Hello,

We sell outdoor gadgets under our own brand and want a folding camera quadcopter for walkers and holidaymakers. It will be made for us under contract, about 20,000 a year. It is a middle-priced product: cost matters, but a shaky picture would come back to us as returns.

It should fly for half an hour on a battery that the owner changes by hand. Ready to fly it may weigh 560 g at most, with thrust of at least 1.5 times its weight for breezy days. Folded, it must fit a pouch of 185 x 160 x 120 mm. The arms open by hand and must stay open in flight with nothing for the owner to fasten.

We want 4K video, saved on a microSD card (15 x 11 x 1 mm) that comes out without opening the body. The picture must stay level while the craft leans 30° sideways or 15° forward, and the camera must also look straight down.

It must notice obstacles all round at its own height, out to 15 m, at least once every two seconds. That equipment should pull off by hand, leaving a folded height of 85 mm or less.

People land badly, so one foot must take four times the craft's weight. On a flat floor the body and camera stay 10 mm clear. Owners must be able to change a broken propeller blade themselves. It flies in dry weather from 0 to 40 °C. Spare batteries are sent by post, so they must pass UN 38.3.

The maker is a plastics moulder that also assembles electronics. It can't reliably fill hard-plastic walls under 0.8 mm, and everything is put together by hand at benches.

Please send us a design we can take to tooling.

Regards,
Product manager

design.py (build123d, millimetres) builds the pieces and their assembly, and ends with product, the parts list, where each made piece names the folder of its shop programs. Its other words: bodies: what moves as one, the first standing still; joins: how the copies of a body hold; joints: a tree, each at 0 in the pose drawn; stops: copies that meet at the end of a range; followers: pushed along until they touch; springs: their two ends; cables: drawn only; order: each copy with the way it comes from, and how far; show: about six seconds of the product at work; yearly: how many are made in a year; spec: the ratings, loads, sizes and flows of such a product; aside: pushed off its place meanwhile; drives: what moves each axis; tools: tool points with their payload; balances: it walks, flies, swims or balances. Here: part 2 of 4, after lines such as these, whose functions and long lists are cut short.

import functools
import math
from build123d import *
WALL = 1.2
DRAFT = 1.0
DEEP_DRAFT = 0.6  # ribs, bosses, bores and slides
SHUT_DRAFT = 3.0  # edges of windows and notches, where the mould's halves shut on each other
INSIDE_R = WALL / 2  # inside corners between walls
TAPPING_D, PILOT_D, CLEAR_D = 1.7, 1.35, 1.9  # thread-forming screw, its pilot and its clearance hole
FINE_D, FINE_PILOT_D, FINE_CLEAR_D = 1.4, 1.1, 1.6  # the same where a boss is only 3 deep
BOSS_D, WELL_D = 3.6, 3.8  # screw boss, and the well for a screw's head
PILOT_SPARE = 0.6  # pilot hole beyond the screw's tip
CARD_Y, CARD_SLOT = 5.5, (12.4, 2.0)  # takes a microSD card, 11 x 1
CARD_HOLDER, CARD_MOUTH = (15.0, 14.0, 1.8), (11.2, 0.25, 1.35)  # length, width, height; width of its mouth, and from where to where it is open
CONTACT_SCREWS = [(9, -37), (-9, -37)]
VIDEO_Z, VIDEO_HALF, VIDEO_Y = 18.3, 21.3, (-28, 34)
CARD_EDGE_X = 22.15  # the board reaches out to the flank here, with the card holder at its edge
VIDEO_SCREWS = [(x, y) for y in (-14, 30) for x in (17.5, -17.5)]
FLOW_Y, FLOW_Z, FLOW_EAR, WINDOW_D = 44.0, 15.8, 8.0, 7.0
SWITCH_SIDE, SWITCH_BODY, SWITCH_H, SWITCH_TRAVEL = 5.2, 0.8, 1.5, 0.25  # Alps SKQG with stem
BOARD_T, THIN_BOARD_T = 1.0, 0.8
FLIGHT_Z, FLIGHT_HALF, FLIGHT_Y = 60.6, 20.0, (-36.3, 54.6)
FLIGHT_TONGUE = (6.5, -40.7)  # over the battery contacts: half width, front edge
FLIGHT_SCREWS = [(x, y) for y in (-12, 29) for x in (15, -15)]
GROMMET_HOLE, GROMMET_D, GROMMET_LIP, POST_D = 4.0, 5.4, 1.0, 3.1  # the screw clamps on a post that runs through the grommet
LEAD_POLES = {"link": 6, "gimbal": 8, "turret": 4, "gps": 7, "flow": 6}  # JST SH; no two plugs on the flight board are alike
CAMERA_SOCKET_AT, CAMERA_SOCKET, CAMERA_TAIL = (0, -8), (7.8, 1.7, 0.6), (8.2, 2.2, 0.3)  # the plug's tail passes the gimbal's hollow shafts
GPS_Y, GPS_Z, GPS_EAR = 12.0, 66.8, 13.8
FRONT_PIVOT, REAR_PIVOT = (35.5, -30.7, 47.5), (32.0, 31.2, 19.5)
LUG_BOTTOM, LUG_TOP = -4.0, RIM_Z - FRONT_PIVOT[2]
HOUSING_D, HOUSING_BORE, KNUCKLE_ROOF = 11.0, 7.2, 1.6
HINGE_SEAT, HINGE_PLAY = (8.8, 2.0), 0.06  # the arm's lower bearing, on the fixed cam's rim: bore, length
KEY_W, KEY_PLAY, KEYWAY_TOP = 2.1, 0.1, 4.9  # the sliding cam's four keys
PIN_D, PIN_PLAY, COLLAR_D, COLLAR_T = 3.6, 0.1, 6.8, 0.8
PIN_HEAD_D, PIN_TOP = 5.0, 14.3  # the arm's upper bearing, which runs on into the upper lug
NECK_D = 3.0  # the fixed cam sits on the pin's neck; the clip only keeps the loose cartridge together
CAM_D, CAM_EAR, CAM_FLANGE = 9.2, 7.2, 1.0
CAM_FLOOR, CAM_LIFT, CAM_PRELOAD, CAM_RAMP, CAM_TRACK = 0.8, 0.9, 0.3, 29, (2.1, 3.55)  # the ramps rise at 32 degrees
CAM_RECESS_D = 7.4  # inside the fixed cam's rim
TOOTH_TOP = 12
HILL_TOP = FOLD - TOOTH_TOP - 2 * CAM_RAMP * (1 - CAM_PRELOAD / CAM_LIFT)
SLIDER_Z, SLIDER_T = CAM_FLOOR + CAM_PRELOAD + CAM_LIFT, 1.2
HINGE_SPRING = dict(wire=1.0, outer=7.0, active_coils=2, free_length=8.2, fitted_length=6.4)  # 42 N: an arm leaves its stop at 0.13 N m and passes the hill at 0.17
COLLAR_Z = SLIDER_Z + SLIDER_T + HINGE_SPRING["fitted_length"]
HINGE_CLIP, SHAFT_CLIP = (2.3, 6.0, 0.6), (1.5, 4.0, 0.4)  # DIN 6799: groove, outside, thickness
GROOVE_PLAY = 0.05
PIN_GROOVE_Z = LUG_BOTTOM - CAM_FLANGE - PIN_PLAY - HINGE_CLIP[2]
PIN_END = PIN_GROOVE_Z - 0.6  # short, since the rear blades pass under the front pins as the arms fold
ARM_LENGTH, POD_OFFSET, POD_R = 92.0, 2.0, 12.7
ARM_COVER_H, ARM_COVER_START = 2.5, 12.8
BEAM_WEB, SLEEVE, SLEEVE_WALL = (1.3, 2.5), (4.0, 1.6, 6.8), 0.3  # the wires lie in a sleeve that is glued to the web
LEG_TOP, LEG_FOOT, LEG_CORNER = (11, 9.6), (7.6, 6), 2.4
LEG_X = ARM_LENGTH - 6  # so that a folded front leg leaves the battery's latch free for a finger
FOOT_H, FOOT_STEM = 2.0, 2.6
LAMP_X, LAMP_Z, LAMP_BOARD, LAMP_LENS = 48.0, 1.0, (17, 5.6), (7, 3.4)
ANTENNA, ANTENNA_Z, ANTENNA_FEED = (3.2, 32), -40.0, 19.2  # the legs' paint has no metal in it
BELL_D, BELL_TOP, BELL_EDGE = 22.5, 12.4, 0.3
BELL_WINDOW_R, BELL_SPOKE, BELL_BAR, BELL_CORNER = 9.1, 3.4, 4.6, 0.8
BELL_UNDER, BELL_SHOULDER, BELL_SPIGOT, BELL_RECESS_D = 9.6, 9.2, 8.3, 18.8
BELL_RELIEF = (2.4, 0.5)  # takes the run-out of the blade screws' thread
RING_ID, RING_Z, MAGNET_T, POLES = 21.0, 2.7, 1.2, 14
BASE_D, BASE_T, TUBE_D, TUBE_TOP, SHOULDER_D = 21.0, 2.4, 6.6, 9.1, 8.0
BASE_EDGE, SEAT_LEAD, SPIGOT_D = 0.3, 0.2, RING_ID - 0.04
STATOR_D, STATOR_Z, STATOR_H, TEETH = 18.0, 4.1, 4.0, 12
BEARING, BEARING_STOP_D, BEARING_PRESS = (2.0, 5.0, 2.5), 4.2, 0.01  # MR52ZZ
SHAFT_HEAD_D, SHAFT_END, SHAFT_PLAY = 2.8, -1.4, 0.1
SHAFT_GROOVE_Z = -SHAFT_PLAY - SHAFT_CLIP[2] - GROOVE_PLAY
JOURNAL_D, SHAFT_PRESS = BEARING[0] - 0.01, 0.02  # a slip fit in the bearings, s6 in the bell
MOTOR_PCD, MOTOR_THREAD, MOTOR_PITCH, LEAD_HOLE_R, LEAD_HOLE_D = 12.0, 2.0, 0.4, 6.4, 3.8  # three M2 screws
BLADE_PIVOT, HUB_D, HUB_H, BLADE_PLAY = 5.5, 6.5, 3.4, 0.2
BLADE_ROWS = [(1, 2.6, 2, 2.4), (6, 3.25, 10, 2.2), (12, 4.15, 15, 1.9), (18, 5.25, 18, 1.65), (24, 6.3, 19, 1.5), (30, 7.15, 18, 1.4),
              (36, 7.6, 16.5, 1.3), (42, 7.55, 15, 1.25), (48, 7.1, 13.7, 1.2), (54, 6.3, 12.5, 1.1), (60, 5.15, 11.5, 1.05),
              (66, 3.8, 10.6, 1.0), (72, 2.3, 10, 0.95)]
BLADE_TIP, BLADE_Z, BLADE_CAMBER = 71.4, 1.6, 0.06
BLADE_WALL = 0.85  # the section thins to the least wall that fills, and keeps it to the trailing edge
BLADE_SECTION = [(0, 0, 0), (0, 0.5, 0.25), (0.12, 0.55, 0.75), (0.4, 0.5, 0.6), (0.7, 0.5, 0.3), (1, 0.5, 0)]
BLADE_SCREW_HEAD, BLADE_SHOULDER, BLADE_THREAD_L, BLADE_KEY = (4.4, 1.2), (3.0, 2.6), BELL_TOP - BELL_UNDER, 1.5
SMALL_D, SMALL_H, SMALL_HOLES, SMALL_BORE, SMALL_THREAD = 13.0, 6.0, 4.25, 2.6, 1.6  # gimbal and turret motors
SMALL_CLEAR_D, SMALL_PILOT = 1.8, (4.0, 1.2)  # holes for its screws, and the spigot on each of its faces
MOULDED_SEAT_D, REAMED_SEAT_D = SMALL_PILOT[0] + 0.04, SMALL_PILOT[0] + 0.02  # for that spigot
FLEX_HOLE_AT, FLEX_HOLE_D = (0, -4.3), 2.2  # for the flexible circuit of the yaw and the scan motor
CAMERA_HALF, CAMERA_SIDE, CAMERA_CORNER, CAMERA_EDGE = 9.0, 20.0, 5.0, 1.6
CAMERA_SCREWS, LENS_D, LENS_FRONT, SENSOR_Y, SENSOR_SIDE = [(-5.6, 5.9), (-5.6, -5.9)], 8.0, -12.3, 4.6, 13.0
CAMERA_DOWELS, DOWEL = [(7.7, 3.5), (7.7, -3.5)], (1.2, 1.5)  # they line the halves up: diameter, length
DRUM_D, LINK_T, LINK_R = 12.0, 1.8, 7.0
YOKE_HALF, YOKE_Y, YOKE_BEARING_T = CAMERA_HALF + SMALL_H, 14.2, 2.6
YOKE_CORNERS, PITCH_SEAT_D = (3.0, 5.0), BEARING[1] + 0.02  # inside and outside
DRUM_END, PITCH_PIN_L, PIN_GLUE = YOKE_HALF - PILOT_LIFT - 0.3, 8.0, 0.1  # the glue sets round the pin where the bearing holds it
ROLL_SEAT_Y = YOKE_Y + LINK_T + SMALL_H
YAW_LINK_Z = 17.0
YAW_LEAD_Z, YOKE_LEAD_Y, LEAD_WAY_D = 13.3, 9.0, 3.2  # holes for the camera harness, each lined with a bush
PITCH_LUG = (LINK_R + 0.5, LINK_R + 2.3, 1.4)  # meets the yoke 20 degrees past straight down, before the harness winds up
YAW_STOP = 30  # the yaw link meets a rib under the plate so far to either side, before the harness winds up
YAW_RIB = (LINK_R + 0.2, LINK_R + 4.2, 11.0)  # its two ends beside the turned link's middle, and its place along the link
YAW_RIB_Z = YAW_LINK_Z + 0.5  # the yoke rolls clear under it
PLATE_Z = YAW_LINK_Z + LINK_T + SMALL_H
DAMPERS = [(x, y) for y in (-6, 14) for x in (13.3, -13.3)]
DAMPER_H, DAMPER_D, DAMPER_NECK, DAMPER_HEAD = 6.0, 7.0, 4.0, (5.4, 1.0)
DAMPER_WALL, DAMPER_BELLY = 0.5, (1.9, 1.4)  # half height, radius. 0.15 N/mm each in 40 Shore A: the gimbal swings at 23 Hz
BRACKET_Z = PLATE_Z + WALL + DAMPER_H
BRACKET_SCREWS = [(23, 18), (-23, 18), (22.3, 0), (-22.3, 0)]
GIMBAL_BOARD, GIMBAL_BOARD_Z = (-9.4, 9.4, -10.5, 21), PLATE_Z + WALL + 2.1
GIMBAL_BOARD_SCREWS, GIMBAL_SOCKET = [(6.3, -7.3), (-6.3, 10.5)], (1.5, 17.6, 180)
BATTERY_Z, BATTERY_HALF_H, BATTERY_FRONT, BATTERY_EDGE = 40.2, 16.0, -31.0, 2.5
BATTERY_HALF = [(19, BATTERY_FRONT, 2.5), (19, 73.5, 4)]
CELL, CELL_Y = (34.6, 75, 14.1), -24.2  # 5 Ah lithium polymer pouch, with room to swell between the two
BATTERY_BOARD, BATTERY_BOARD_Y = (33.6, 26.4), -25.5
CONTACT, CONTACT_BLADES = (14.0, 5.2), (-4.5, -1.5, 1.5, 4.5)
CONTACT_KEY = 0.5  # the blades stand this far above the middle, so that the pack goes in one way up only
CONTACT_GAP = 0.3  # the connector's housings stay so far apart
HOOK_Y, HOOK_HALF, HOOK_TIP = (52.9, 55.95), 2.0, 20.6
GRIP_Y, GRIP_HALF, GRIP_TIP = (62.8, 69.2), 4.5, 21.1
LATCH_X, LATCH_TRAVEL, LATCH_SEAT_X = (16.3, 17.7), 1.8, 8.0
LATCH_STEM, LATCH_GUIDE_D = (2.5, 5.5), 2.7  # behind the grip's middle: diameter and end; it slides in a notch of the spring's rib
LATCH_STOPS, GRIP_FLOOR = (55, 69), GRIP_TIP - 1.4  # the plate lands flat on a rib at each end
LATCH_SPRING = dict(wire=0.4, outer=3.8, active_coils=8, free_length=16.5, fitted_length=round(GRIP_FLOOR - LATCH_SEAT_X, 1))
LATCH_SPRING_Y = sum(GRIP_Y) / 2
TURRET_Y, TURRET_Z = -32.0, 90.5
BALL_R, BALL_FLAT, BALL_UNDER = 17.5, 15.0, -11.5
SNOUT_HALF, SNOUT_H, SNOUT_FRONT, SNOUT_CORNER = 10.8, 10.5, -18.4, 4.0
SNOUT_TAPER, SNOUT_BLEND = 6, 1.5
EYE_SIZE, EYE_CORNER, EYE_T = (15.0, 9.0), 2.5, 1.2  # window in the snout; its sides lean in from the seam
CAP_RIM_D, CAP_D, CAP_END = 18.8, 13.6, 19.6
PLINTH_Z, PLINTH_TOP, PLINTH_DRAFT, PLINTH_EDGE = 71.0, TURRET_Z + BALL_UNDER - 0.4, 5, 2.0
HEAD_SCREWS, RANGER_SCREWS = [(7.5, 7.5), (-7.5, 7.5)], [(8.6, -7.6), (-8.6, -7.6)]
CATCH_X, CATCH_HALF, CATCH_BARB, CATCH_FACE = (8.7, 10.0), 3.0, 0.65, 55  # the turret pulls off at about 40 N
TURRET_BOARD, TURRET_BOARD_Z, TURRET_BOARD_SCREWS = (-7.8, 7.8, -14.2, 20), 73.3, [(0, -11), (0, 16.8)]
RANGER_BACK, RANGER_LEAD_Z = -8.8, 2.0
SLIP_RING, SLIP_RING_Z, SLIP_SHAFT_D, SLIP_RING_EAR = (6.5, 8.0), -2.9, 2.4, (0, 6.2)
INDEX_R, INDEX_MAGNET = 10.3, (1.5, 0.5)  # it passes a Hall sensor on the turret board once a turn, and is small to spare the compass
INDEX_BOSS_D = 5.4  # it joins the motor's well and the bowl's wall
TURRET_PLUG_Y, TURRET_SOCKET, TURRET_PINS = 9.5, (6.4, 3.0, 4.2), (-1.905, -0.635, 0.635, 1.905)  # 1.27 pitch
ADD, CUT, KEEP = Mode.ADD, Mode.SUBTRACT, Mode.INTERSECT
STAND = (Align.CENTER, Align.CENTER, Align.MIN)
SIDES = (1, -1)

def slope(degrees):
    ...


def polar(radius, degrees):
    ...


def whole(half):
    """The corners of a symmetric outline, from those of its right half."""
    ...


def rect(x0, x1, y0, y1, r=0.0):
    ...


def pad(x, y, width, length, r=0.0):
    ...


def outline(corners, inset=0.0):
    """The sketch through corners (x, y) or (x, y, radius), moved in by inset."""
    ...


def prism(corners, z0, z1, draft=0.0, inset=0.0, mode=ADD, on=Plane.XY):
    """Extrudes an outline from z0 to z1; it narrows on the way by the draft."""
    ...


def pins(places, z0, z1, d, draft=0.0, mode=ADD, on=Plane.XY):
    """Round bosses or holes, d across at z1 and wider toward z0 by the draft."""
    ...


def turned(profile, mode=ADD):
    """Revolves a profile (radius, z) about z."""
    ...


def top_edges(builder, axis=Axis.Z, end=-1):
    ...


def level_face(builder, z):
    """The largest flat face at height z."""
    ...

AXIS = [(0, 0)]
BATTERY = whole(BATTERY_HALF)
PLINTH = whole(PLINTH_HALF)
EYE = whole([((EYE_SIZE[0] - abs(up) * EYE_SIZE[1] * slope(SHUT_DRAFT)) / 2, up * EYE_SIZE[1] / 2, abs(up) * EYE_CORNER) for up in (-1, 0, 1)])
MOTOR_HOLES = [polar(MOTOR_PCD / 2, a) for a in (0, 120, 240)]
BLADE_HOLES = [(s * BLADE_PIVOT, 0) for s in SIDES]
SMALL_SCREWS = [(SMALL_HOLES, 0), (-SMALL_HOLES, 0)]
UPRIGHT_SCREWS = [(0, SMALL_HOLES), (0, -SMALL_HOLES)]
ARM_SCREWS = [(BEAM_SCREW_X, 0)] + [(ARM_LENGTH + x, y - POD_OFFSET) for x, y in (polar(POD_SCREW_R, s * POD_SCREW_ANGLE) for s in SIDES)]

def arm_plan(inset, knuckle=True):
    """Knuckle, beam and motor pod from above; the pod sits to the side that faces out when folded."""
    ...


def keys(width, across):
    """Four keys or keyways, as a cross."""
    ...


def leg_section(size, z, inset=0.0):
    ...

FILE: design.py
@functools.cache
def underside(front, inset=0.0):
    """An arm's wire cover and its leg as a solid, or with an inset the room in them."""
    foot = FOOT_H - (FRONT_PIVOT if front else REAR_PIVOT)[2]
    with BuildPart() as solid:
        extrude(arm_plan(inset, knuckle=False), amount=ARM_COVER_H - inset, dir=(0, 0, -1))
        if not inset:
            fillet(top_edges(solid, end=0), 1.4)
        loft([leg_section(LEG_TOP, -1, inset), leg_section(LEG_FOOT, foot + 1.6 * inset, inset)], ruled=True)
        if not inset:
            fillet([e for e in solid.edges().filter_by_position(Axis.Z, -ARM_COVER_H - 0.01, -ARM_COVER_H + 0.01)
                    if (e.center() - Vector(LEG_X, -POD_OFFSET, -ARM_COVER_H)).length < LEG_TOP[0] / 2 + 1], 0.7)
    return solid.part


def make_arm_cover(front, hand):  # wire cover with the leg moulded in
    foot, floor = FOOT_H - (FRONT_PIVOT if front else REAR_PIVOT)[2], WALL - ARM_COVER_H
    with BuildPart() as cover:
        add(underside(front))
        add(underside(front, WALL), mode=CUT)
        pins(ARM_SCREWS, floor - 0.1, 0, WELL_D + 1.8)
        pins(ARM_SCREWS, -ARM_COVER_H - 1, -1, WELL_D - 0.2, mode=CUT)
        pins(ARM_SCREWS, -1, 0, CLEAR_D, mode=CUT)
        pins([(LEG_X, -POD_OFFSET)], foot, foot + 2.5, FOOT_STEM, mode=CUT)
        prism(pad(LAMP_X, 0, *LAMP_LENS, LAMP_LENS[1] / 2), -ARM_COVER_H, floor, inset=-0.05, mode=CUT)
        for side in SIDES:
            prism(pad(LAMP_X + side * 7.7, 0, 1.2, 5), floor, LAMP_Z)
        if hand < 0:
            mirror(about=Plane.XZ, mode=Mode.REPLACE)
    return cover.part


def make_foot():
    with BuildPart() as foot:
        prism(pad(0, 0, *LEG_FOOT, LEG_CORNER), FOOT_H, 0, 4)
        fillet(top_edges(foot, end=0), 0.9)
        pins(AXIS, FOOT_H, FOOT_H + 2.4, FOOT_STEM - 0.08)
        chamfer(top_edges(foot), 0.3)
    return foot.part


def make_lamp_lens():
    with BuildPart() as lens:
        with BuildSketch():
            SlotOverall(*LAMP_LENS)
        extrude(amount=WALL)
        with BuildSketch(Plane.XY.offset(WALL)):
            SlotOverall(LAMP_LENS[0] + 2, LAMP_LENS[1] + 2)
        extrude(amount=1)
    return lens.part


# ---------------------------------------------------------------- Hinge cartridge. Cams, keys and bearings are packed with PTFE grease

@functools.cache
def lobes(top_angle, z0, z1, outer):
    """Two opposite lobes of a face cam, from their foot at z0 to their flat top at z1."""
    def sector(half, z):
        return Pos(0, 0, z) * outline([polar(1.5, -half), polar(5, -half), (9, 0), polar(5, half), polar(1.5, half), (0.4, 0)])

    steps = [k / 3 for k in range(4)]
    with BuildPart() as pair:
        lobe = loft([sector(top_angle / 2 + CAM_RAMP * (1 - s), z0 + (z1 - z0) * s) for s in steps])
        add(lobe.rotate(Axis.Z, 180))
        turned(rect(CAM_TRACK[0], outer, min(z0, z1) - 1, max(z0, z1) + 1), KEEP)
    return pair.part


def make_fixed_cam():
    bottom, top = LUG_BOTTOM - CAM_FLANGE, CAM_FLOOR + CAM_LIFT
    with BuildPart() as cam:
        with BuildSketch(Plane.XY.offset(bottom)):
            Circle(CAM_D / 2 + 0.9)
            SlotOverall(2 * CAM_EAR + 4, 4, rotation=90)
            with Locations((0, CAM_EAR), (0, -CAM_EAR)):
                Circle(FINE_CLEAR_D / 2, mode=CUT)
        extrude(amount=CAM_FLANGE)
        pins(AXIS, LUG_BOTTOM, -0.4, CAM_D, DEEP_DRAFT)
        pins(AXIS, -0.4, top, HINGE_SEAT[0] - HINGE_PLAY)
        chamfer(top_edges(cam), 0.15)
        pins(AXIS, CAM_FLOOR, top, CAM_RECESS_D, mode=CUT)
        add(lobes(HILL_TOP, CAM_FLOOR, top, CAM_RECESS_D / 2 + 0.1))
        pins(AXIS, bottom, CAM_FLOOR, NECK_D + PIN_PLAY, DEEP_DRAFT, CUT)
    return cam.part


def make_sliding_cam():
    with BuildPart() as cam:
        with BuildSketch(Plane.XY.offset(SLIDER_Z)):
            Circle(HOUSING_BORE / 2)
            add(keys(KEY_W, HINGE_SEAT[0] - 2 * KEY_PLAY))
        extrude(amount=SLIDER_T)
        add(lobes(TOOTH_TOP, SLIDER_Z, SLIDER_Z - CAM_LIFT, CAM_TRACK[1]))
        pins(AXIS, SLIDER_Z, SLIDER_Z + SLIDER_T, PIN_D + 1.5 * PIN_PLAY, mode=CUT)
    return cam.part


def pin_profile():
    neck, r, collar, head, shoulder, top = NECK_D / 2, PIN_D / 2, COLLAR_D / 2, PIN_HEAD_D / 2, CAM_FLOOR + PIN_PLAY, COLLAR_Z + COLLAR_T
    return [(0, PIN_END), (neck - 0.3, PIN_END), (neck, PIN_END + 0.3), (neck, shoulder), (r, shoulder),
            (r, COLLAR_Z), (collar - 0.15, COLLAR_Z), (collar, COLLAR_Z + 0.15),
            (collar, top - 0.15), (collar - 0.15, top), (head, top), (head, PIN_TOP - 0.3), (head - 0.3, PIN_TOP), (0, PIN_TOP)]


def make_hinge_pin():
    with BuildPart() as pin:
        turned(pin_profile())
        turned(rect(HINGE_CLIP[0] / 2, PIN_D, PIN_GROOVE_Z, PIN_GROOVE_Z + HINGE_CLIP[2] + GROOVE_PLAY), CUT)
    return pin.part


def make_spring(outer, wire, fitted_length, **_):
    with BuildPart() as spring:
        turned(rect(outer / 2 - wire, outer / 2, 0, fitted_length))
    return spring.part


def make_hinge_spring():
    return make_spring(**HINGE_SPRING)


# ---------------------------------------------------------------- Rotor motor

def make_motor_base():
    bore, stop, width = (BEARING[1] - BEARING_PRESS) / 2, BEARING_STOP_D / 2, BEARING[2]
    with BuildPart() as base:
        turned([(bore + SEAT_LEAD, 0), (BASE_D / 2 - BASE_EDGE, 0), (BASE_D / 2, BASE_EDGE), (BASE_D / 2, BASE_T), (SHOULDER_D / 2, BASE_T),
                (SHOULDER_D / 2, STATOR_Z), (TUBE_D / 2, STATOR_Z), (TUBE_D / 2, TUBE_TOP - BASE_EDGE), (TUBE_D / 2 - BASE_EDGE, TUBE_TOP),
                (bore + SEAT_LEAD, TUBE_TOP), (bore, TUBE_TOP - SEAT_LEAD), (bore, TUBE_TOP - width), (stop, TUBE_TOP - width), (stop, width),
                (bore, width), (bore, SEAT_LEAD)])
        pins(MOTOR_HOLES, 0, BASE_T, MOTOR_THREAD, mode=CUT)
        pins([(-LEAD_HOLE_R, 0)], 0, BASE_T, LEAD_HOLE_D, mode=CUT)
    return base.part


def bell_window(inset=0.0):
    """One of the four windows between the spokes."""
    with BuildSketch() as window:
        Circle(BELL_WINDOW_R - inset)
        with Locations((BELL_SPOKE / 2 + inset, BELL_BAR / 2 + inset)):
            Rectangle(BELL_D, BELL_D, align=Align.MIN, mode=KEEP)
        if inset < BELL_CORNER:
            fillet(window.vertices(), BELL_CORNER - inset)
    return window.sketch


def make_motor_bell():
    r, bore, spigot = BELL_D / 2, SHAFT_HEAD_D / 2, SPIGOT_D / 2
    with BuildPart() as bell:
        turned([(bore, BELL_UNDER), (BELL_RECESS_D / 2, BELL_UNDER), (BELL_RECESS_D / 2, BELL_SPIGOT), (spigot - SEAT_LEAD, BELL_SPIGOT), (spigot, BELL_SPIGOT + SEAT_LEAD),
                (spigot, BELL_SHOULDER), (r, BELL_SHOULDER), (r, BELL_TOP - BELL_EDGE), (r - BELL_EDGE, BELL_TOP), (bore, BELL_TOP)])
        with BuildSketch(Plane.XY.offset(BELL_UNDER)):
            add(bell_window())
            mirror(about=Plane.YZ)
            mirror(about=Plane.XZ)
        extrude(amount=BELL_TOP - BELL_UNDER, mode=CUT)
        pins(BLADE_HOLES, BELL_UNDER, BELL_TOP, MOTOR_THREAD, mode=CUT)
        pins(BLADE_HOLES, BELL_TOP - BELL_RELIEF[1], BELL_TOP, BELL_RELIEF[0], mode=CUT)
    return bell.part


def shaft_profile(stock=0.0):
    r, head = JOURNAL_D / 2 + stock, (SHAFT_HEAD_D + SHAFT_PRESS) / 2 + stock
    return [(0, SHAFT_END), (r - 0.2, SHAFT_END), (r, SHAFT_END + 0.2), (r, TUBE_TOP), (head - 0.15, TUBE_TOP), (head, TUBE_TOP + 0.15),
            (head, BELL_TOP - 0.2), (head - 0.2, BELL_TOP), (0, BELL_TOP)]


def make_motor_shaft():
    with BuildPart() as shaft:
        turned(shaft_profile())
        turned(rect(SHAFT_CLIP[0] / 2, BEARING[0], SHAFT_GROOVE_Z, -SHAFT_PLAY), CUT)
    return shaft.part


def make_stator():
    with BuildPart() as stator:
        with BuildSketch(Plane.XY.offset(STATOR_Z)):
            Circle(STATOR_D / 2)
            Circle(STATOR_D / 2 - 0.7, mode=CUT)
            with PolarLocations(STATOR_D / 2, TEETH, 180 / TEETH):
                Rectangle(3, 1.1, mode=CUT)
            with PolarLocations(6.3, TEETH):
                Rectangle(4.6, 1.2)
            Circle(4.5)
            Circle(TUBE_D / 2 + 0.02, mode=CUT)
        extrude(amount=STATOR_H)
    return stator.part


def make_winding():
    turns = 1.1
    with BuildPart() as coil:
        prism(pad(0, STATOR_Z + STATOR_H / 2, 2.3, STATOR_H + 2 * turns, 0.9), 4.8, 8.1, on=Plane.YZ)
        prism(pad(0, STATOR_Z + STATOR_H / 2, 1.2, STATOR_H), 4, 9, mode=CUT, on=Plane.YZ)
    with BuildPart() as winding:
        with PolarLocations(0, TEETH):
            add(coil.part)
        turned(rect(6, 6.8, STATOR_Z - turns - 0.2, STATOR_Z - turns + 0.4))
    return winding.part


def make_magnet_ring():
    with BuildPart() as ring:
        turned(rect(RING_ID / 2, BELL_D / 2, RING_Z, BELL_SHOULDER))
        with BuildSketch(Plane.XY.offset(STATOR_Z - 0.4)):
            with PolarLocations((RING_ID - MAGNET_T) / 2, POLES):
                Rectangle(MAGNET_T + 0.1, 3.4)
        extrude(amount=STATOR_H + 0.5)
    return ring.part


def make_bearing_ring(outer):
    bore, outside, width = BEARING
    with BuildPart() as ring:
        if outer:
            turned([(1.5, 0.15), (2.05, 0.15), (2.05, 0), (outside / 2, 0), (outside / 2, width), (2.05, width), (2.05, width - 0.15), (1.5, width - 0.15)])
            turned(pad(1.7, width / 2, 0.86, 0.86), CUT)
        else:
            turned(rect(bore / 2, 1.47, 0, width))
            turned(pad(1.7, width / 2, 0.8, 0.8))
    return ring.part


# ---------------------------------------------------------------- Blades

def blade_face(row, way):
    """The upper (way 1) or lower face of a blade's section, from its round nose to the trailing edge; way 0 is the camber line."""
    x, half, pitch, thickness = row
    point = lambda u, off: (x, half * (1 - 2 * u), BLADE_Z + half * (1 - 2 * u) * slope(pitch) + BLADE_CAMBER * half * 6 * u * (1 - u)
                            + way * off / math.cos(math.radians(pitch)))
    return Wire([Edge.make_bezier(*[point(u, wall * BLADE_WALL + more * (thickness - BLADE_WALL)) for u, wall, more in BLADE_SECTION])])


def aerofoil(row):
    upper, lower = (blade_face(row, way) for way in SIDES)
    return Face(Wire([*upper.edges(), Edge.make_line(upper @ 1, lower @ 1), *lower.edges()]))

def make_blade(turn):
    """turn 1 runs anticlockwise, seen from above."""
    seat = BLADE_SHOULDER[1] - BLADE_PLAY
    with BuildPart() as blade:
        loft([aerofoil(row) for row in BLADE_ROWS])
        prism(blade_trim(), -2, 6, mode=KEEP)
        turned([(0, 0), (HUB_D / 2, 0, 0.2), (HUB_D / 2, HUB_H, 0.4), (0, HUB_H)])
        pins(AXIS, 0, HUB_H, BLADE_SHOULDER[0] + 0.2, mode=CUT)
        pins(AXIS, seat, HUB_H, BLADE_SCREW_HEAD[0] + 0.3, mode=CUT)
        if turn < 0:
            mirror(about=Plane.XZ, mode=Mode.REPLACE)
    return blade.part


def blade_trim():
    """Rounds the corners of the tip."""
    return [(0, -12), (BLADE_TIP - 8, -12), (BLADE_TIP, -1.6, 1.5), (BLADE_TIP, 1.6, 1.5), (BLADE_TIP - 8, 12), (0, 12)]


def blade_screw_profile(thread_d=MOTOR_THREAD):
    (head_d, head_h), (shoulder_d, shoulder_l) = BLADE_SCREW_HEAD, BLADE_SHOULDER
    top = shoulder_l + head_h
    return [(0, -BLADE_THREAD_L), (thread_d / 2 - 0.2, -BLADE_THREAD_L), (thread_d / 2, 0.2 - BLADE_THREAD_L), (thread_d / 2, 0), (shoulder_d / 2, 0),
            (shoulder_d / 2, shoulder_l), (head_d / 2, shoulder_l), (head_d / 2, top - 0.3), (head_d / 2 - 0.3, top), (0, top)]


def make_blade_screw():
    top = BLADE_SHOULDER[1] + BLADE_SCREW_HEAD[1]
    with BuildPart() as screw:
        turned(blade_screw_profile())
        with BuildSketch(Plane.XY.offset(top)):
            RegularPolygon(BLADE_KEY / 2, 6, major_radius=False)
        extrude(amount=-BLADE_SCREW_HEAD[1], mode=CUT)
    return screw.part


# ---------------------------------------------------------------- Gimbal

def make_small_stator():
    bore, (pilot_d, pilot_h) = SMALL_BORE / 2, SMALL_PILOT
    with BuildPart() as stator:
        turned([(bore, -pilot_h), (pilot_d / 2 - 0.3, -pilot_h), (pilot_d / 2, 0.3 - pilot_h), (pilot_d / 2, 0), (SMALL_D / 2, 0), (SMALL_D / 2, 1.8),
                (5.5, 1.8), (5.5, 3.3), (2.03, 3.3), (2.03, 0.6), (bore, 0.6)])
        pins(SMALL_SCREWS, 0, 2.9, SMALL_THREAD, mode=CUT)
    return stator.part


def make_small_rotor():
    bore, pilot, tip = SMALL_BORE / 2, SMALL_PILOT[0] / 2, SMALL_H + SMALL_PILOT[1]
    with BuildPart() as rotor:
        turned([(bore, 0.7), (2, 0.7), (2, 3.4), (5.7, 3.4), (5.7, 2), (SMALL_D / 2, 2), (SMALL_D / 2, SMALL_H, 0.3), (pilot, SMALL_H),
                (pilot, tip - 0.3), (pilot - 0.3, tip), (bore, tip)])
        pins(SMALL_SCREWS, 3.4, SMALL_H, SMALL_THREAD, mode=CUT)
    return rotor.part


@functools.cache
def camera_skin(side, inset=0.0):
    with BuildPart() as half:
        prism(pad(0, 0, CAMERA_SIDE, CAMERA_SIDE, CAMERA_CORNER), 0, side * (CAMERA_HALF - inset), DRAFT, inset, on=Plane.YZ)
        fillet(top_edges(half, Axis.X, -(side > 0)), CAMERA_EDGE - inset)
    return half.part


def make_camera_half(side):
    """side -1 is screwed to the pitch motor; side 1 has a drum with the pivot pin."""
    inner, end = CAMERA_HALF - WALL, DRUM_END
    with BuildPart() as half:
        add(camera_skin(side))
        add(camera_skin(side, WALL), mode=CUT)
        for z in SIDES:  # ribs on both sides of the sensor board's corners
            for y in (SENSOR_Y - 0.2 - WALL / 2, SENSOR_Y + BOARD_T + WALL / 2):
                prism(rect(y - WALL / 2, y + WALL / 2, z * (SENSOR_SIDE / 2 - 0.9), z * (CAMERA_SIDE / 2 - 0.7)), side * 4.9, side * (inner + 0.2), on=Plane.YZ)
        pins(CAMERA_DOWELS, side * (inner + 0.2), 0, BOSS_D - 0.4, DEEP_DRAFT, on=Plane.YZ)
        if side < 0:
            pins(CAMERA_DOWELS, 0, -DOWEL[1] - 0.5, DOWEL[0] + 0.1, mode=CUT, on=Plane.YZ)
            pins(CAMERA_SCREWS, -inner, inner, BOSS_D - 0.4, DEEP_DRAFT, on=Plane.YZ)
            pins(CAMERA_SCREWS, inner, inner - 5 + WALL - PILOT_SPARE, PILOT_D, mode=CUT, on=Plane.YZ)
            pins(UPRIGHT_SCREWS, -CAMERA_HALF, -inner, SMALL_CLEAR_D, mode=CUT, on=Plane.YZ)
            pins(AXIS, -CAMERA_HALF, -inner, MOULDED_SEAT_D, mode=CUT, on=Plane.YZ)
        else:
            pins(AXIS, CAMERA_HALF, end, DRUM_D - 0.2, DRAFT, on=Plane.YZ)
            fillet(top_edges(half, Axis.X), 0.6)
            near, far, width = PITCH_LUG
            prism([(CAMERA_HALF - 1, -5), (end - 0.8, -5), (end - 0.8, -near), (YOKE_HALF + 1.2, -near - 0.1), (YOKE_HALF + 1.2, 0.2 - far), (CAMERA_HALF - 1, -far)], -width / 2, width / 2)
            pins(AXIS, inner, end - WALL, DRUM_D - 0.2 - 2 * WALL, DRAFT, CUT, Plane.YZ)
            pins(AXIS, end - WALL, end - 4, BOSS_D + 0.6, on=Plane.YZ)
            pins(AXIS, end - 4, end, BEARING[0] + 2 * PIN_GLUE, mode=CUT, on=Plane.YZ)
            pins(CAMERA_DOWELS, 0, -DOWEL[1], DOWEL[0], on=Plane.YZ)
            chamfer(half.edges().filter_by_position(Axis.X, -DOWEL[1] - 0.01, -DOWEL[1] + 0.01), 0.3)
            pins(CAMERA_SCREWS, inner, CAMERA_HALF, CLEAR_D, mode=CUT, on=Plane.YZ)
        pins(AXIS, CAMERA_SIDE / 2 - 1.6, CAMERA_SIDE, LENS_D + 0.1, mode=CUT, on=Plane.XZ)
    return half.part


def make_camera_module():
    with BuildPart() as module:
        prism(pad(0, 0, SENSOR_SIDE, SENSOR_SIDE, 0.5), -SENSOR_Y - BOARD_T, -SENSOR_Y, on=Plane.XZ)
        prism(pad(0, 0, 9, 9, 1), -SENSOR_Y, -0.5, on=Plane.XZ)
        pins(AXIS, -0.5, -LENS_FRONT, LENS_D, on=Plane.XZ)
        pins(AXIS, -LENS_FRONT, -LENS_FRONT - 0.8, LENS_D - 2.4, 35, CUT, Plane.XZ)
    return module.part


def make_lens_glass():
    with BuildPart() as glass:
        with BuildSketch(Plane.XZ):
            with BuildLine():
                Polyline((0, 0.7), (0, 0), (LENS_D / 2 - 1.3, 0), (LENS_D / 2 - 1.3, 0.15))
                RadiusArc((LENS_D / 2 - 1.3, 0.15), (0, 0.7), -7)
            make_face()
        revolve(axis=Axis.Z)
    return glass.part


def tongue(length, root_half):
    """A link's arm: round about the origin, widening along x to its root."""
    return [(-LINK_R, LINK_R * 0.96, LINK_R * 0.96), (-LINK_R, -LINK_R * 0.96, LINK_R * 0.96), (length, -root_half), (length, root_half)]


def roll_link_plan(stock=0.0):
    """The yoke from above. The left arm's inner face is machined; as cast it has draft and stock."""
    back, front, lean = YOKE_Y + LINK_T, -LINK_R - 1, slope(DRAFT)
    left, right, (inner, outer) = -YOKE_HALF - LINK_T, YOKE_HALF + YOKE_BEARING_T, YOKE_CORNERS
    return [(left - front * lean, front), (-YOKE_HALF + stock, front), (-YOKE_HALF + stock + bool(stock) * (YOKE_Y - front) * lean, YOKE_Y, inner),
            (YOKE_HALF - YOKE_Y * lean, YOKE_Y, inner), (YOKE_HALF - front * lean, front), (right + front * lean, front),
            (right + back * lean, back, outer), (left - back * lean, back, outer)]


def roll_link_casting(stock=0.0):
    with BuildPart() as link:
        prism(roll_link_plan(stock), -10, 10)
        prism(tongue(YOKE_Y + LINK_T + 0.1, LINK_R + 0.3), -25, 25, mode=KEEP, on=Plane.YZ)
    return link.part


def make_roll_link():
    with BuildPart() as link:
        add(roll_link_casting())
        for on, z0, z1 in ((Plane.YZ, -20, -YOKE_HALF), (Plane.XZ, -20, -YOKE_Y)):
            pins(UPRIGHT_SCREWS, z0, z1, SMALL_CLEAR_D, mode=CUT, on=on)
            pins(AXIS, z0, z1, REAMED_SEAT_D, mode=CUT, on=on)
        pins([(YOKE_LEAD_Y, 0)], -20, -YOKE_HALF, LEAD_WAY_D, mode=CUT, on=Plane.YZ)
        pins(AXIS, YOKE_HALF - 1, 20, PITCH_SEAT_D, mode=CUT, on=Plane.YZ)
    return link.part


def yaw_link_casting():
    top, back, front = YAW_LINK_Z + LINK_T, ROLL_SEAT_Y + LINK_T, -LINK_R - 1
    side_view = [(front, top), (front, YAW_LINK_Z - front * slope(DRAFT)), (ROLL_SEAT_Y, YAW_LINK_Z - ROLL_SEAT_Y * slope(DRAFT), 1.5),
                 (ROLL_SEAT_Y, front), (back, front), (back, top)]
    with BuildPart() as link:
        prism(side_view, -10, 10, on=Plane.YZ)
        prism(tongue(back + 0.1, LINK_R + 0.6), front, top, mode=KEEP, on=Plane(Rot(0, 0, 90)))
        prism([(-10, -10), (10, -10), (10, 0), (-10, 0)], -back, -ROLL_SEAT_Y, mode=CUT, on=Plane.XZ)
        pins(AXIS, -back, -ROLL_SEAT_Y, 2 * LINK_R + 1.1, on=Plane.XZ)
    return link.part


def make_yaw_link():
    with BuildPart() as link:
        add(yaw_link_casting())
        pins(SMALL_SCREWS, YAW_LINK_Z - 1, PLATE_Z, SMALL_CLEAR_D, mode=CUT)
        pins(AXIS, YAW_LINK_Z - 1, PLATE_Z, REAMED_SEAT_D, mode=CUT)
        for places, d in ((UPRIGHT_SCREWS, SMALL_CLEAR_D), (AXIS, REAMED_SEAT_D), ([(0, YAW_LEAD_Z)], LEAD_WAY_D)):
            pins(places, -ROLL_SEAT_Y - LINK_T, -ROLL_SEAT_Y, d, mode=CUT, on=Plane.XZ)
    return link.part


def make_gimbal_plate():
    top, ((x, front), (_, rear)), (near, far, along) = PLATE_Z + WALL, DAMPERS[::2], YAW_RIB
    with BuildPart() as plate:
        with BuildSketch(Plane.XY.offset(PLATE_Z)):
            add(outline(rect(-9.5, 9.5, -10, rear + DAMPER_D / 2, 3)))
            with Locations((0, front), (0, (front + rear) / 2), (0, rear)):  # ears for the dampers, and between them for the stop ribs
                SlotOverall(2 * x + DAMPER_D, DAMPER_D)
            with Locations(*DAMPERS):
                Circle(DAMPER_NECK / 2, mode=CUT)
            with Locations(*SMALL_SCREWS):
                Circle(SMALL_CLEAR_D / 2, mode=CUT)
            Circle(MOULDED_SEAT_D / 2, mode=CUT)
            with Locations(FLEX_HOLE_AT):
                Circle(FLEX_HOLE_D / 2, mode=CUT)
        extrude(amount=WALL)
        for side in SIDES:
            rib = pad(side * (near + far) / 2, along, far - near, WALL, 0.4)
            prism(rib, PLATE_Z, YAW_RIB_Z, DEEP_DRAFT, on=Plane(Rot(0, 0, -side * YAW_STOP)))
        pins(GIMBAL_BOARD_SCREWS, top, GIMBAL_BOARD_Z, BOSS_D - 0.4)
        pins(GIMBAL_BOARD_SCREWS, PLATE_Z, GIMBAL_BOARD_Z, FINE_PILOT_D, mode=CUT)
    return plate.part


def damper_hollow():
    """Half the inside of a damper, from the mouth of its neck to the belly."""
    bore, (height, radius) = DAMPER_NECK / 2 - DAMPER_WALL, DAMPER_BELLY
    return [(bore, DAMPER_H / 2 + WALL + DAMPER_HEAD[1]), (bore, height - DAMPER_WALL), (DAMPER_D / 2 - DAMPER_WALL, height - DAMPER_WALL, radius - DAMPER_WALL)]


def both_halves(half):
    return half + [(r, -z, *radius) for r, z, *radius in reversed(half)]


def make_damper():  # a hollow ball with a neck and a head at each end
    neck, head, end, (height, radius) = DAMPER_NECK / 2, DAMPER_HEAD[0] / 2, DAMPER_H / 2, DAMPER_BELLY
    half = [(DAMPER_D / 2, height, radius), (neck, height), (neck, end - DAMPER_WALL), (head, end - DAMPER_WALL), (head, end), (neck, end), (neck, end + WALL),
            (head, end + WALL), (head, end + WALL + DAMPER_WALL), (neck, end + WALL + DAMPER_HEAD[1])]
    with BuildPart() as damper:
        turned(both_halves(half + damper_hollow()))
    return damper.part


def make_damper_bracket():
    (front, _), (rear, _) = [(y, x) for x, y in DAMPERS[::2]]
    with BuildPart() as bracket:
        with BuildSketch(Plane.XY.offset(BRACKET_Z)):
            add(outline(whole([(17.5, front - 7.5, 8), (17.5, rear + 6.5, 0)])))
            add(outline(rect(-9.8, 9.8, front - 4.5, rear + 10, 2)), mode=CUT)
            for x, y in BRACKET_SCREWS:
                add(outline(rect(math.copysign(11, x), x + math.copysign(2.5, x), y - 2.5, y + 2.5, 2.4)))
            with Locations(*DAMPERS):
                Circle(DAMPER_NECK / 2, mode=CUT)
            with Locations(*BRACKET_SCREWS):
                Circle(CLEAR_D / 2, mode=CUT)
        extrude(amount=WALL)
    return bracket.part


# ---------------------------------------------------------------- Battery

@functools.cache
def battery_skin(inset=0.0):
    with BuildPart() as half:
        prism(BATTERY, 0, BATTERY_HALF_H - inset, DRAFT, inset)
        fillet(top_edges(half), BATTERY_EDGE - 0.5 - inset)
    return half.part


@functools.cache
def battery_notches():
    """For the socket, and for the latches' hooks and grips. They widen toward the seam."""
    wall_x = BATTERY_HALF[0][0]
    with BuildPart() as notches:
        prism(pad(0, BATTERY_FRONT, CONTACT[0] + 0.2, 4), CONTACT[1] / 2 + 0.1, 0, -SHUT_DRAFT)
        for side in SIDES:
            for (y0, y1), half in ((HOOK_Y, HOOK_HALF), (GRIP_Y, GRIP_HALF)):
                prism(rect(side * (wall_x - WALL - 0.5), side * (wall_x + 1), y0 - 0.12, y1 + 0.12), half + 0.1, 0, -SHUT_DRAFT)
    return notches.part


def make_battery_shell():
    """One half of the case; the other is the same piece turned over."""
    roof, cell_end = BATTERY_HALF_H - WALL, CELL_Y + CELL[1]
    dowels, landing = [(s * 5, 57.5) for s in SIDES], LATCH_X[0] - LATCH_TRAVEL - 0.05
    with BuildPart() as room:
        add(battery_skin(WALL))
        prism(rect(-14, 14, cell_end + 0.3, cell_end + 1.2), 0, roof + 1, -DEEP_DRAFT, mode=CUT)
        pins(dowels, roof + 1, 0, BOSS_D, DEEP_DRAFT, CUT)
        for side in SIDES:
            prism(rect(side * (LATCH_SEAT_X - WALL), side * LATCH_SEAT_X, LATCH_SPRING_Y - 4, LATCH_SPRING_Y + 4), 0, roof + 1, -DEEP_DRAFT, mode=CUT)
            for y in LATCH_STOPS:
                prism(rect(side * (landing - 2.5), side * landing, y - 0.5, y + 0.5), 0, roof + 1, -DEEP_DRAFT, mode=CUT)
            for y in (BATTERY_BOARD_Y + 0.65, BATTERY_BOARD_Y - BOARD_T - 0.65):
                prism(rect(side * 11, side * 15, y - 0.5, y + 0.5), roof - 2.6, roof + 1, mode=CUT)
    with BuildPart() as shell:
        add(battery_skin())
        add(room.part, mode=CUT)
        pins(dowels[:1], 0, -2, DOWEL[0])
        pins(dowels[1:], 0, 2.5, DOWEL[0] + 0.1, mode=CUT)
        pins([(LATCH_SPRING_Y, 0)], -LATCH_SEAT_X - 1, LATCH_SEAT_X + 1, LATCH_GUIDE_D, mode=CUT, on=Plane.YZ)
        add(battery_notches(), mode=CUT)
    return shell.part


def grip_pocket():
    """The hollow behind a latch's grip, where the spring lies."""
    return rect(GRIP_Y[0] + 1.1, GRIP_Y[1] - 1.1, 1.1 - GRIP_HALF, GRIP_HALF - 1.1, 0.5)


def make_battery_latch():
    back, face = LATCH_X
    with BuildPart() as latch:
        prism(rect(HOOK_Y[0] - 0.6, GRIP_Y[1] + 0.5, -GRIP_HALF - 1, GRIP_HALF + 1, 0.8), back, face, on=Plane.YZ)
        prism([(face, HOOK_Y[0]), (HOOK_TIP - 1.7, HOOK_Y[0]), (HOOK_TIP, HOOK_Y[1] - 0.4), (HOOK_TIP, HOOK_Y[1]), (face, HOOK_Y[1])], -HOOK_HALF, HOOK_HALF)
        prism(rect(*GRIP_Y, -GRIP_HALF, GRIP_HALF, 0.8), face, GRIP_TIP, DEEP_DRAFT, on=Plane.YZ)
        fillet(top_edges(latch, Axis.X), 0.6)
        prism(grip_pocket(), back, GRIP_FLOOR, DRAFT, mode=CUT, on=Plane.YZ)
        pins([(LATCH_SPRING_Y, 0)], GRIP_FLOOR, LATCH_STEM[1], LATCH_STEM[0], DEEP_DRAFT, on=Plane.YZ)
    return latch.part


def make_latch_spring():
    return make_spring(**LATCH_SPRING)


CELL_TABS = [(s * 11, 7.5) for s in SIDES]


def make_cell():
    roof = BATTERY_HALF_H - WALL
    with BuildPart() as cell:
        prism(rect(-CELL[0] / 2, CELL[0] / 2, roof - CELL[2], roof, 1.5), -CELL_Y - CELL[1], -CELL_Y, on=Plane.XZ)
        for x, z in CELL_TABS:
            prism(pad(x, z, 6, 2), -CELL_Y, -BATTERY_BOARD_Y, on=Plane.XZ)
    return cell.part


def make_battery_socket():
    with BuildPart() as socket:
        prism(pad(0, 0, *CONTACT), BOARD_T - BATTERY_BOARD_Y, -BATTERY_FRONT, on=Plane.XZ)
        for x in CONTACT_BLADES:
            prism(pad(x, CONTACT_KEY, 0.8, 3.4), -BATTERY_FRONT - 3.8, -BATTERY_FRONT, mode=CUT, on=Plane.XZ)
    return socket.part


def make_contact_block():
    low = -CONTACT[1] / 2
    with BuildPart() as block:
        prism(rect(-CONTACT[0] / 2, CONTACT[0] / 2, BATTERY_FRONT - 8.5, BATTERY_FRONT - CONTACT_GAP), low, -low)
        with BuildSketch(Plane.XY.offset(low)):
            with Locations((0, CONTACT_SCREWS[0][1])):
                SlotOverall(2 * CONTACT_SCREWS[0][0] + 4.4, 4.4)
            with Locations(*CONTACT_SCREWS):
                Circle(CLEAR_D / 2, mode=CUT)
        extrude(amount=WALL)
        for x in CONTACT_BLADES:
            prism(pad(x, CONTACT_KEY, 0.8, 3), -BATTERY_FRONT - 3.5, CONTACT_GAP - BATTERY_FRONT, on=Plane.XZ)
    return block.part


# ---------------------------------------------------------------- Turret

@functools.cache
def head_skin(way, inset=0.0):
    """The upper (way 1) or lower half of the turret's head: a ball with two flats, and a tapered snout that is blended into it."""
    with BuildPart() as snout:
        prism(whole([(SNOUT_HALF, SNOUT_FRONT, 0), (SNOUT_HALF - SNOUT_FRONT * slope(SNOUT_TAPER), 0, 0)]), 0, way * (SNOUT_H - inset), DRAFT, inset)
        fillet(top_edges(snout, end=-(way > 0)).filter_by(Axis.X, reverse=True), SNOUT_CORNER - inset)
        if inset == WALL:
            fillet([edge for edge in top_edges(snout, Axis.Y, 0) if abs(edge.center().Z) > 0.1], INSIDE_R)
    with BuildPart() as half:
        Sphere(BALL_R - inset, rotation=(0, 0, 90))
        add(snout.part)
        prism(rect(-BALL_FLAT, BALL_FLAT, -20, 20), 0, BALL_R + 1 if way > 0 else BALL_UNDER + inset, DRAFT, inset, KEEP)
        if not inset:
            ball = half.faces().filter_by(GeomType.SPHERE).edges()
            fillet([e for e in ball if e.center().Y < -5 and 0.1 < abs(e.center().Z) < SNOUT_H + 0.1 and abs(e.center().X) < BALL_FLAT - 1], SNOUT_BLEND if way > 0 else SNOUT_BLEND / 2)
    return half.part


def make_head_half(way):
    motor_top, wall_y, floor = PLINTH_TOP + SMALL_H - TURRET_Z, SNOUT_FRONT + WALL, BALL_UNDER + WALL
    with BuildPart() as room:
        add(head_skin(way, WALL))
        if way > 0:
            pins(HEAD_SCREWS, BALL_R, 0, BOSS_D, DEEP_DRAFT, CUT)
        else:
            pins(AXIS, BALL_UNDER, motor_top + WALL, SMALL_D + 1 + 2 * WALL, DRAFT, CUT)
            fillet(level_face(room, floor).edges(), INSIDE_R)
            pins(HEAD_SCREWS, BALL_UNDER, 0, WELL_D + 2, DRAFT, CUT)
            pins(RANGER_SCREWS, BALL_UNDER, -1, BOSS_D, DEEP_DRAFT, CUT)
            pins([SLIP_RING_EAR], motor_top, -1, BOSS_D - 0.4, DEEP_DRAFT, CUT)
            pins([(0, INDEX_R)], BALL_UNDER, floor + INDEX_MAGNET[1], INDEX_BOSS_D, mode=CUT)
    with BuildPart() as half:
        add(head_skin(way))
        add(room.part, mode=CUT)
        prism(EYE, -wall_y - 0.3, -SNOUT_FRONT, inset=-0.05, mode=CUT, on=Plane.XZ)
        for side in SIDES:
            pins(AXIS, side * (BALL_FLAT - 1.6), side * BALL_R, CAP_D + 0.06, mode=CUT, on=Plane.YZ)
        if way > 0:
            pins(HEAD_SCREWS, 0, 5 - WALL + PILOT_SPARE, PILOT_D, mode=CUT)
        else:  # well for the scan motor, and screw holes
            pins(AXIS, BALL_UNDER, motor_top, SMALL_D + 1, DRAFT, CUT)
            fillet(level_face(half, motor_top).edges(), INSIDE_R)
            pins(SMALL_SCREWS, motor_top, motor_top + WALL, SMALL_CLEAR_D, mode=CUT)
            pins(AXIS, motor_top, motor_top + WALL, MOULDED_SEAT_D, mode=CUT)
            pins([SLIP_RING_EAR], -1, -1 - 4 + BOARD_T - PILOT_SPARE, FINE_PILOT_D, mode=CUT)
            pins([(0, INDEX_R)], floor, floor + INDEX_MAGNET[1], INDEX_MAGNET[0] + 0.1, mode=CUT)
            pins(HEAD_SCREWS, BALL_UNDER, -WALL, WELL_D, DRAFT, CUT)
            pins(HEAD_SCREWS, -WALL, 0, CLEAR_D, mode=CUT)
            pins(RANGER_SCREWS, -1, -1 - 4 - PILOT_SPARE, PILOT_D, mode=CUT)
    return half.part


def make_side_cap():
    r, rim, start = CAP_D / 2, CAP_RIM_D / 2, BALL_FLAT + 0.1
    with BuildPart() as cap:
        turned([(r - WALL, BALL_FLAT - 1.4), (r, BALL_FLAT - 1.4), (r, start), (rim, start), (rim, start + 1.1, 0.7), (r, start + 2.5),
                (r, CAP_END, 0.8), (0, CAP_END), (0, CAP_END - WALL), (r - WALL - 0.1, CAP_END - WALL)])
    return cap.part


def make_turret_window():  # dark, but clear to infrared
    with BuildPart() as window:
        prism(EYE, 0, EYE_T)
        prism(EYE, -1, 0, inset=-1)
        prism(EYE, -1, 0, inset=1, mode=CUT)
    return window.part


def make_rangefinder():
    front = SNOUT_FRONT + WALL + 1.6
    with BuildPart() as ranger:
        prism(pad(0, 0.4, 12.4, 7, 1.5), -RANGER_BACK, -front - 1, on=Plane.XZ)
        pins([(s * 3.1, 0) for s in SIDES], -front - 1, -front, 5, on=Plane.XZ)
        with BuildSketch(Plane.XY.offset(-1)):
            with Locations((0, RANGER_SCREWS[0][1])):
                SlotOverall(2 * RANGER_SCREWS[0][0] + 4, 4)
            with Locations(*RANGER_SCREWS):
                Circle(CLEAR_D / 2, mode=CUT)
        extrude(amount=BOARD_T)
    return ranger.part


def make_slip_ring_body():  # turns with the head
    (across, height), reach = SLIP_RING, SLIP_RING_EAR[1]
    with BuildPart() as body:
        pins(AXIS, SLIP_RING_Z, SLIP_RING_Z + height, across)
        prism(rect(-2, 2, 0, reach + 2, 1.9), -1, BOARD_T - 1)
        pins([SLIP_RING_EAR], -1, BOARD_T - 1, FINE_CLEAR_D, mode=CUT)
        pins(AXIS, SLIP_RING_Z, SLIP_RING_Z + height - 1, SLIP_SHAFT_D + 0.06, mode=CUT)
    return body.part


def make_slip_ring_shaft():  # reaches down through the scan motor and stands still
    with BuildPart() as shaft:
        pins(AXIS, PLINTH_TOP - SMALL_PILOT[1] - TURRET_Z, SLIP_RING_Z + SLIP_RING[1] - 1.1, SLIP_SHAFT_D)
        chamfer(top_edges(shaft, end=0), 0.3)
    return shaft.part


def make_index_magnet():
    with BuildPart() as magnet:
        pins(AXIS, 0, INDEX_MAGNET[1], INDEX_MAGNET[0])
    return magnet.part


@functools.cache
def plinth_skin(inset=0.0):
    with BuildPart() as solid:
        prism(PLINTH, PLINTH_Z, PLINTH_TOP - inset, PLINTH_DRAFT, inset)
        fillet(top_edges(solid), PLINTH_EDGE - inset)
    return solid.part


def catch_window(side, into=0.0):
    """Beside a catch's root, on the underside of the roof."""
    return rect(side * (CATCH_X[1] - 0.08 - into), side * (CATCH_X[1] + 1.25), -CATCH_HALF, CATCH_HALF)


def make_turret_base():
    roof, under, (inner, outer) = PLINTH_TOP - WALL, PLINTH_Z - WALL, CATCH_X
    barb = under - (CATCH_BARB - 0.1) / slope(CATCH_FACE)  # the holding face touches the edge of the shell's slot
    catch = [(inner - 0.12, roof), (inner, under - 2.4), (outer - 0.1, under - 2.4), (outer + CATCH_BARB, under - 0.95), (outer + CATCH_BARB, barb),
             (outer + 0.1, under), (outer - 0.08, roof)]
    with BuildPart() as catches:  # they hold it in the shell's seat, and narrow toward their barbs
        for side in SIDES:
            prism([(side * x, z) for x, z in catch], -CATCH_HALF - 1, CATCH_HALF + 1, on=Plane.XZ)
        prism(pad(0, 0, 3 * outer, 2 * CATCH_HALF), roof, under - 3, SHUT_DRAFT, mode=KEEP)
    with BuildPart() as base:
        add(plinth_skin())
        add(plinth_skin(WALL), mode=CUT)
        add(catches.part)
        for side in SIDES:
            prism(catch_window(side), roof, PLINTH_TOP, -SHUT_DRAFT, mode=CUT)
        pins(TURRET_BOARD_SCREWS, roof, TURRET_BOARD_Z + THIN_BOARD_T, BOSS_D, DRAFT)
        pins(TURRET_BOARD_SCREWS, TURRET_BOARD_Z, TURRET_BOARD_Z + 4 + PILOT_SPARE, FINE_PILOT_D, mode=CUT)
        pins(SMALL_SCREWS, roof, PLINTH_TOP, SMALL_CLEAR_D, mode=CUT)
        pins(AXIS, roof, PLINTH_TOP, MOULDED_SEAT_D, mode=CUT)
        pins([FLEX_HOLE_AT], roof, PLINTH_TOP, FLEX_HOLE_D, mode=CUT)
    return base.part


def make_turret_plug():
    with BuildPart() as plug:
        prism(pad(0, 0, 5.1, 2.1), PLINTH_Z + 0.3, TURRET_BOARD_Z)
        pins([(x, 0) for x in TURRET_PINS], PLINTH_Z - 2.7, PLINTH_Z + 0.3, 0.45)
    return plug.part


def make_turret_socket():
    width, length, height = TURRET_SOCKET
    with BuildPart() as socket:
        prism(pad(0, 0, width, length), PLINTH_Z - height, PLINTH_Z)
        prism(pad(0, 0, width + 3, length + 2), PLINTH_Z - WALL - 1, PLINTH_Z - WALL)
        pins([(x, 0) for x in TURRET_PINS], PLINTH_Z - 3, PLINTH_Z, 0.43, mode=CUT)
    return socket.part


# ---------------------------------------------------------------- Boards and modules

FLIGHT_OUTLINE = whole([(*FLIGHT_TONGUE, 1), (FLIGHT_TONGUE[0], FLIGHT_Y[0], 1), (FLIGHT_HALF, FLIGHT_Y[0], 1.5), (FLIGHT_HALF, FLIGHT_Y[1], 1.5)])
VIDEO_OUTLINE = [(-VIDEO_HALF, VIDEO_Y[0], 2), (CARD_EDGE_X, VIDEO_Y[0], 2), (CARD_EDGE_X, CARD_Y + 9, 0), (VIDEO_HALF, VIDEO_Y[1], 2), (-VIDEO_HALF, VIDEO_Y[1], 2)]
BOARDS = {  # outline, thickness, mounting holes and their size
    "flight": (FLIGHT_OUTLINE, BOARD_T, FLIGHT_SCREWS, GROMMET_HOLE),
    "video": (VIDEO_OUTLINE, BOARD_T, VIDEO_SCREWS, CLEAR_D + 0.1),
    "gimbal": (rect(*GIMBAL_BOARD, 1.5), THIN_BOARD_T, GIMBAL_BOARD_SCREWS, FINE_CLEAR_D + 0.1),
    "turret": (rect(*TURRET_BOARD, 3), THIN_BOARD_T, TURRET_BOARD_SCREWS, FINE_CLEAR_D + 0.1),
    "battery": (pad(0, 0, *BATTERY_BOARD, 1.5), BOARD_T, [], 0),
    "lamp": (pad(0, 0, *LAMP_BOARD, 1), THIN_BOARD_T, [], 0),
    "antenna": (pad(0, ANTENNA[1] / 2, *ANTENNA, 0.8), THIN_BOARD_T, [], 0)}


def make_board(name):
    corners, thickness, holes, hole_d = BOARDS[name]
    with BuildPart() as board:
        prism(corners, 0, thickness)
        if holes:
            pins(holes, 0, thickness, hole_d, mode=CUT)
    return board.part


def make_block(width, length, height):
    with BuildPart() as block:
        Box(width, length, height, align=STAND)
    return block.part


def make_socket(lead):  # JST SH at 1 mm pitch, side entry, with its mouth to -y
    half = LEAD_POLES[lead] / 2
    with BuildPart() as socket:
        prism(rect(-half - 1, half + 1, -2.6, 1.7), 0, 2.9)
        prism(rect(-half - 0.2, half + 0.2, -2.6, 0.4), 0.6, 2.4, mode=CUT)
    return socket.part


def make_plug(lead):
    half = LEAD_POLES[lead] / 2
    with BuildPart() as plug:
        prism(rect(-half - 0.22, half + 0.22, -2.6, 0.4), 0.6, 2.4)
        prism(rect(-half - 0.5, half + 0.5, -4.6, -2.6), 0.2, 2.8)
    return plug.part


def make_camera_socket():  # board to board, 0.35 pitch
    length, width, height = CAMERA_SOCKET
    with BuildPart() as socket:
        Box(length, width, height, align=STAND)
        prism(pad(0, 0, length - 1, width - 0.6), 0.15, height, mode=CUT)
    return socket.part


def make_camera_plug():  # on the stiffened tail of the camera harness
    (length, width, height), (tail_l, tail_w, tail_t) = CAMERA_SOCKET, CAMERA_TAIL
    with BuildPart() as plug:
        prism(pad(0, 0, length - 1, width - 0.58), 0.15, height)
        prism(pad(0, 0, tail_l, tail_w, 0.5), height, height + tail_t)
    return plug.part


def make_antenna_socket():  # U.FL, with the lead's plug on it
    with BuildPart() as socket:
        Box(2.6, 2.6, 0.4, align=STAND)
        Cylinder(1.2, 2.2, align=STAND)
        prism(rect(-0.7, 0.7, -3, 0), 1, 2.2)
    return socket.part


def make_card_holder():  # its mouth is at x = 0
    (length, width, height), (mouth, low, high) = CARD_HOLDER, CARD_MOUTH
    with BuildPart() as holder:
        prism(rect(-length, 0, -width / 2, width / 2), 0, height)
        prism(rect(1 - length, 0, -mouth / 2, mouth / 2), low, high, mode=CUT)
    return holder.part


def make_switch(plunger):
    with BuildPart() as switch:
        if plunger:
            pins(AXIS, 2 * SWITCH_TRAVEL, SWITCH_H, 2)
        else:
            Box(SWITCH_SIDE, SWITCH_SIDE, SWITCH_BODY, align=STAND)
            pins(AXIS, SWITCH_TRAVEL, SWITCH_H, 2.1, mode=CUT)
    return switch.part


def make_grommet(bore, outside, lip, hole, wall):
    r = outside / 2
    with BuildPart() as grommet:
        turned([(bore / 2, -lip), (r, -lip, 0.3 * lip), (r, 0), (hole / 2, 0), (hole / 2, wall), (r, wall), (r, wall + lip, 0.3 * lip), (bore / 2, wall + lip)])
    return grommet.part


def make_bush(bore, outside, length):
    with BuildPart() as bush:
        turned(rect(bore / 2, outside / 2, 0, length))
    return bush.part

def make_cable_sleeve():  # as shrunk onto the wires
    length, width, height = SLEEVE
    with BuildPart() as sleeve:
        with BuildSketch(Plane.YZ):
            SlotOverall(height, width, rotation=90)
            SlotOverall(height - 2 * SLEEVE_WALL, width - 2 * SLEEVE_WALL, rotation=90, mode=CUT)
        extrude(amount=length / 2, both=True)
    return sleeve.part


def make_module(side, ear, hole_d):
    """A square sensor board with two ears."""
    with BuildPart() as module:
        with BuildSketch():
            RectangleRounded(side, side, 1.5)
            SlotOverall(2 * ear + 4.4, 4.4)
            with Locations((ear, 0), (-ear, 0)):
                Circle(hole_d / 2, mode=CUT)
        extrude(amount=BOARD_T)
    return module.part


def make_gps_module():
    with BuildPart() as gps:
        add(make_module(23, GPS_EAR, CLEAR_D))
        prism(pad(0, 0, 18, 18, 2), BOARD_T, BOARD_T + 4)
        pins([(1.5, 0)], BOARD_T + 4, BOARD_T + 4.4, 2)
        prism(pad(0, -2, 12, 10), -1.6, 0)
        prism(pad(0, 9, 8, 5), -2.9, 0)
    return gps.part


def make_flow_module():
    with BuildPart() as flow:
        add(make_module(11, FLOW_EAR, FINE_CLEAR_D))
        pins(AXIS, -2.2, 0, 6)
        prism(pad(0, -2.5, 8, 5), BOARD_T, BOARD_T + 2.9)
    return flow.part


# ---------------------------------------------------------------- Standard parts

def make_screw(d, length, head_d, head_h, point):
    """A pan head screw with a cross recess."""
    tip = [(0.15, -length), (d / 2, point - length)] if point > d / 2 else [(d / 2 - point, -length), (d / 2, point - length)]
    with BuildPart() as screw:
        turned([(0, -length), *tip, (d / 2, 0), (head_d / 2, 0), (head_d / 2, head_h, 0.5 * head_h), (0, head_h)])
        with Locations((0, 0, head_h)):
            Box(0.55 * head_d, 0.4, head_h, mode=CUT)
            Box(0.4, 0.55 * head_d, head_h, mode=CUT)
    return screw.part


def make_tapping_screw(d, length):
    return make_screw(d, length, round(1.9 * d, 1), 0.83 * d, 0.8 * d)


def make_washer_head_screw():
    with BuildPart() as screw:
        add(make_tapping_screw(TAPPING_D, 5))
        pins(AXIS, 0, 0.4, GROMMET_D - 0.4)
    return screw.part


def make_clip(groove, outside, thickness):
    with BuildPart() as clip:
        with BuildSketch():
            Circle(outside / 2)
            Circle(groove / 2, mode=CUT)
            Polygon((0, 0), (outside, -0.7 * outside), (outside, 0.7 * outside), align=None, mode=CUT)
        extrude(amount=thickness)
    return clip.part


def make_dowel(d, length):
    with BuildPart() as dowel:
        Cylinder(d / 2, length, align=STAND)
        chamfer(dowel.edges().filter_by(GeomType.CIRCLE), 0.2)
    return dowel.part


# ---------------------------------------------------------------- Places

FLIP, OVER = Rot(180, 0, 0), Rot(0, 180, 0)
UP, DOWN, RIGHT, LEFT, FORE, AFT = [0, 0, 1], [0, 0, -1], [1, 0, 0], [-1, 0, 0], [0, -1, 0], [0, 1, 0]
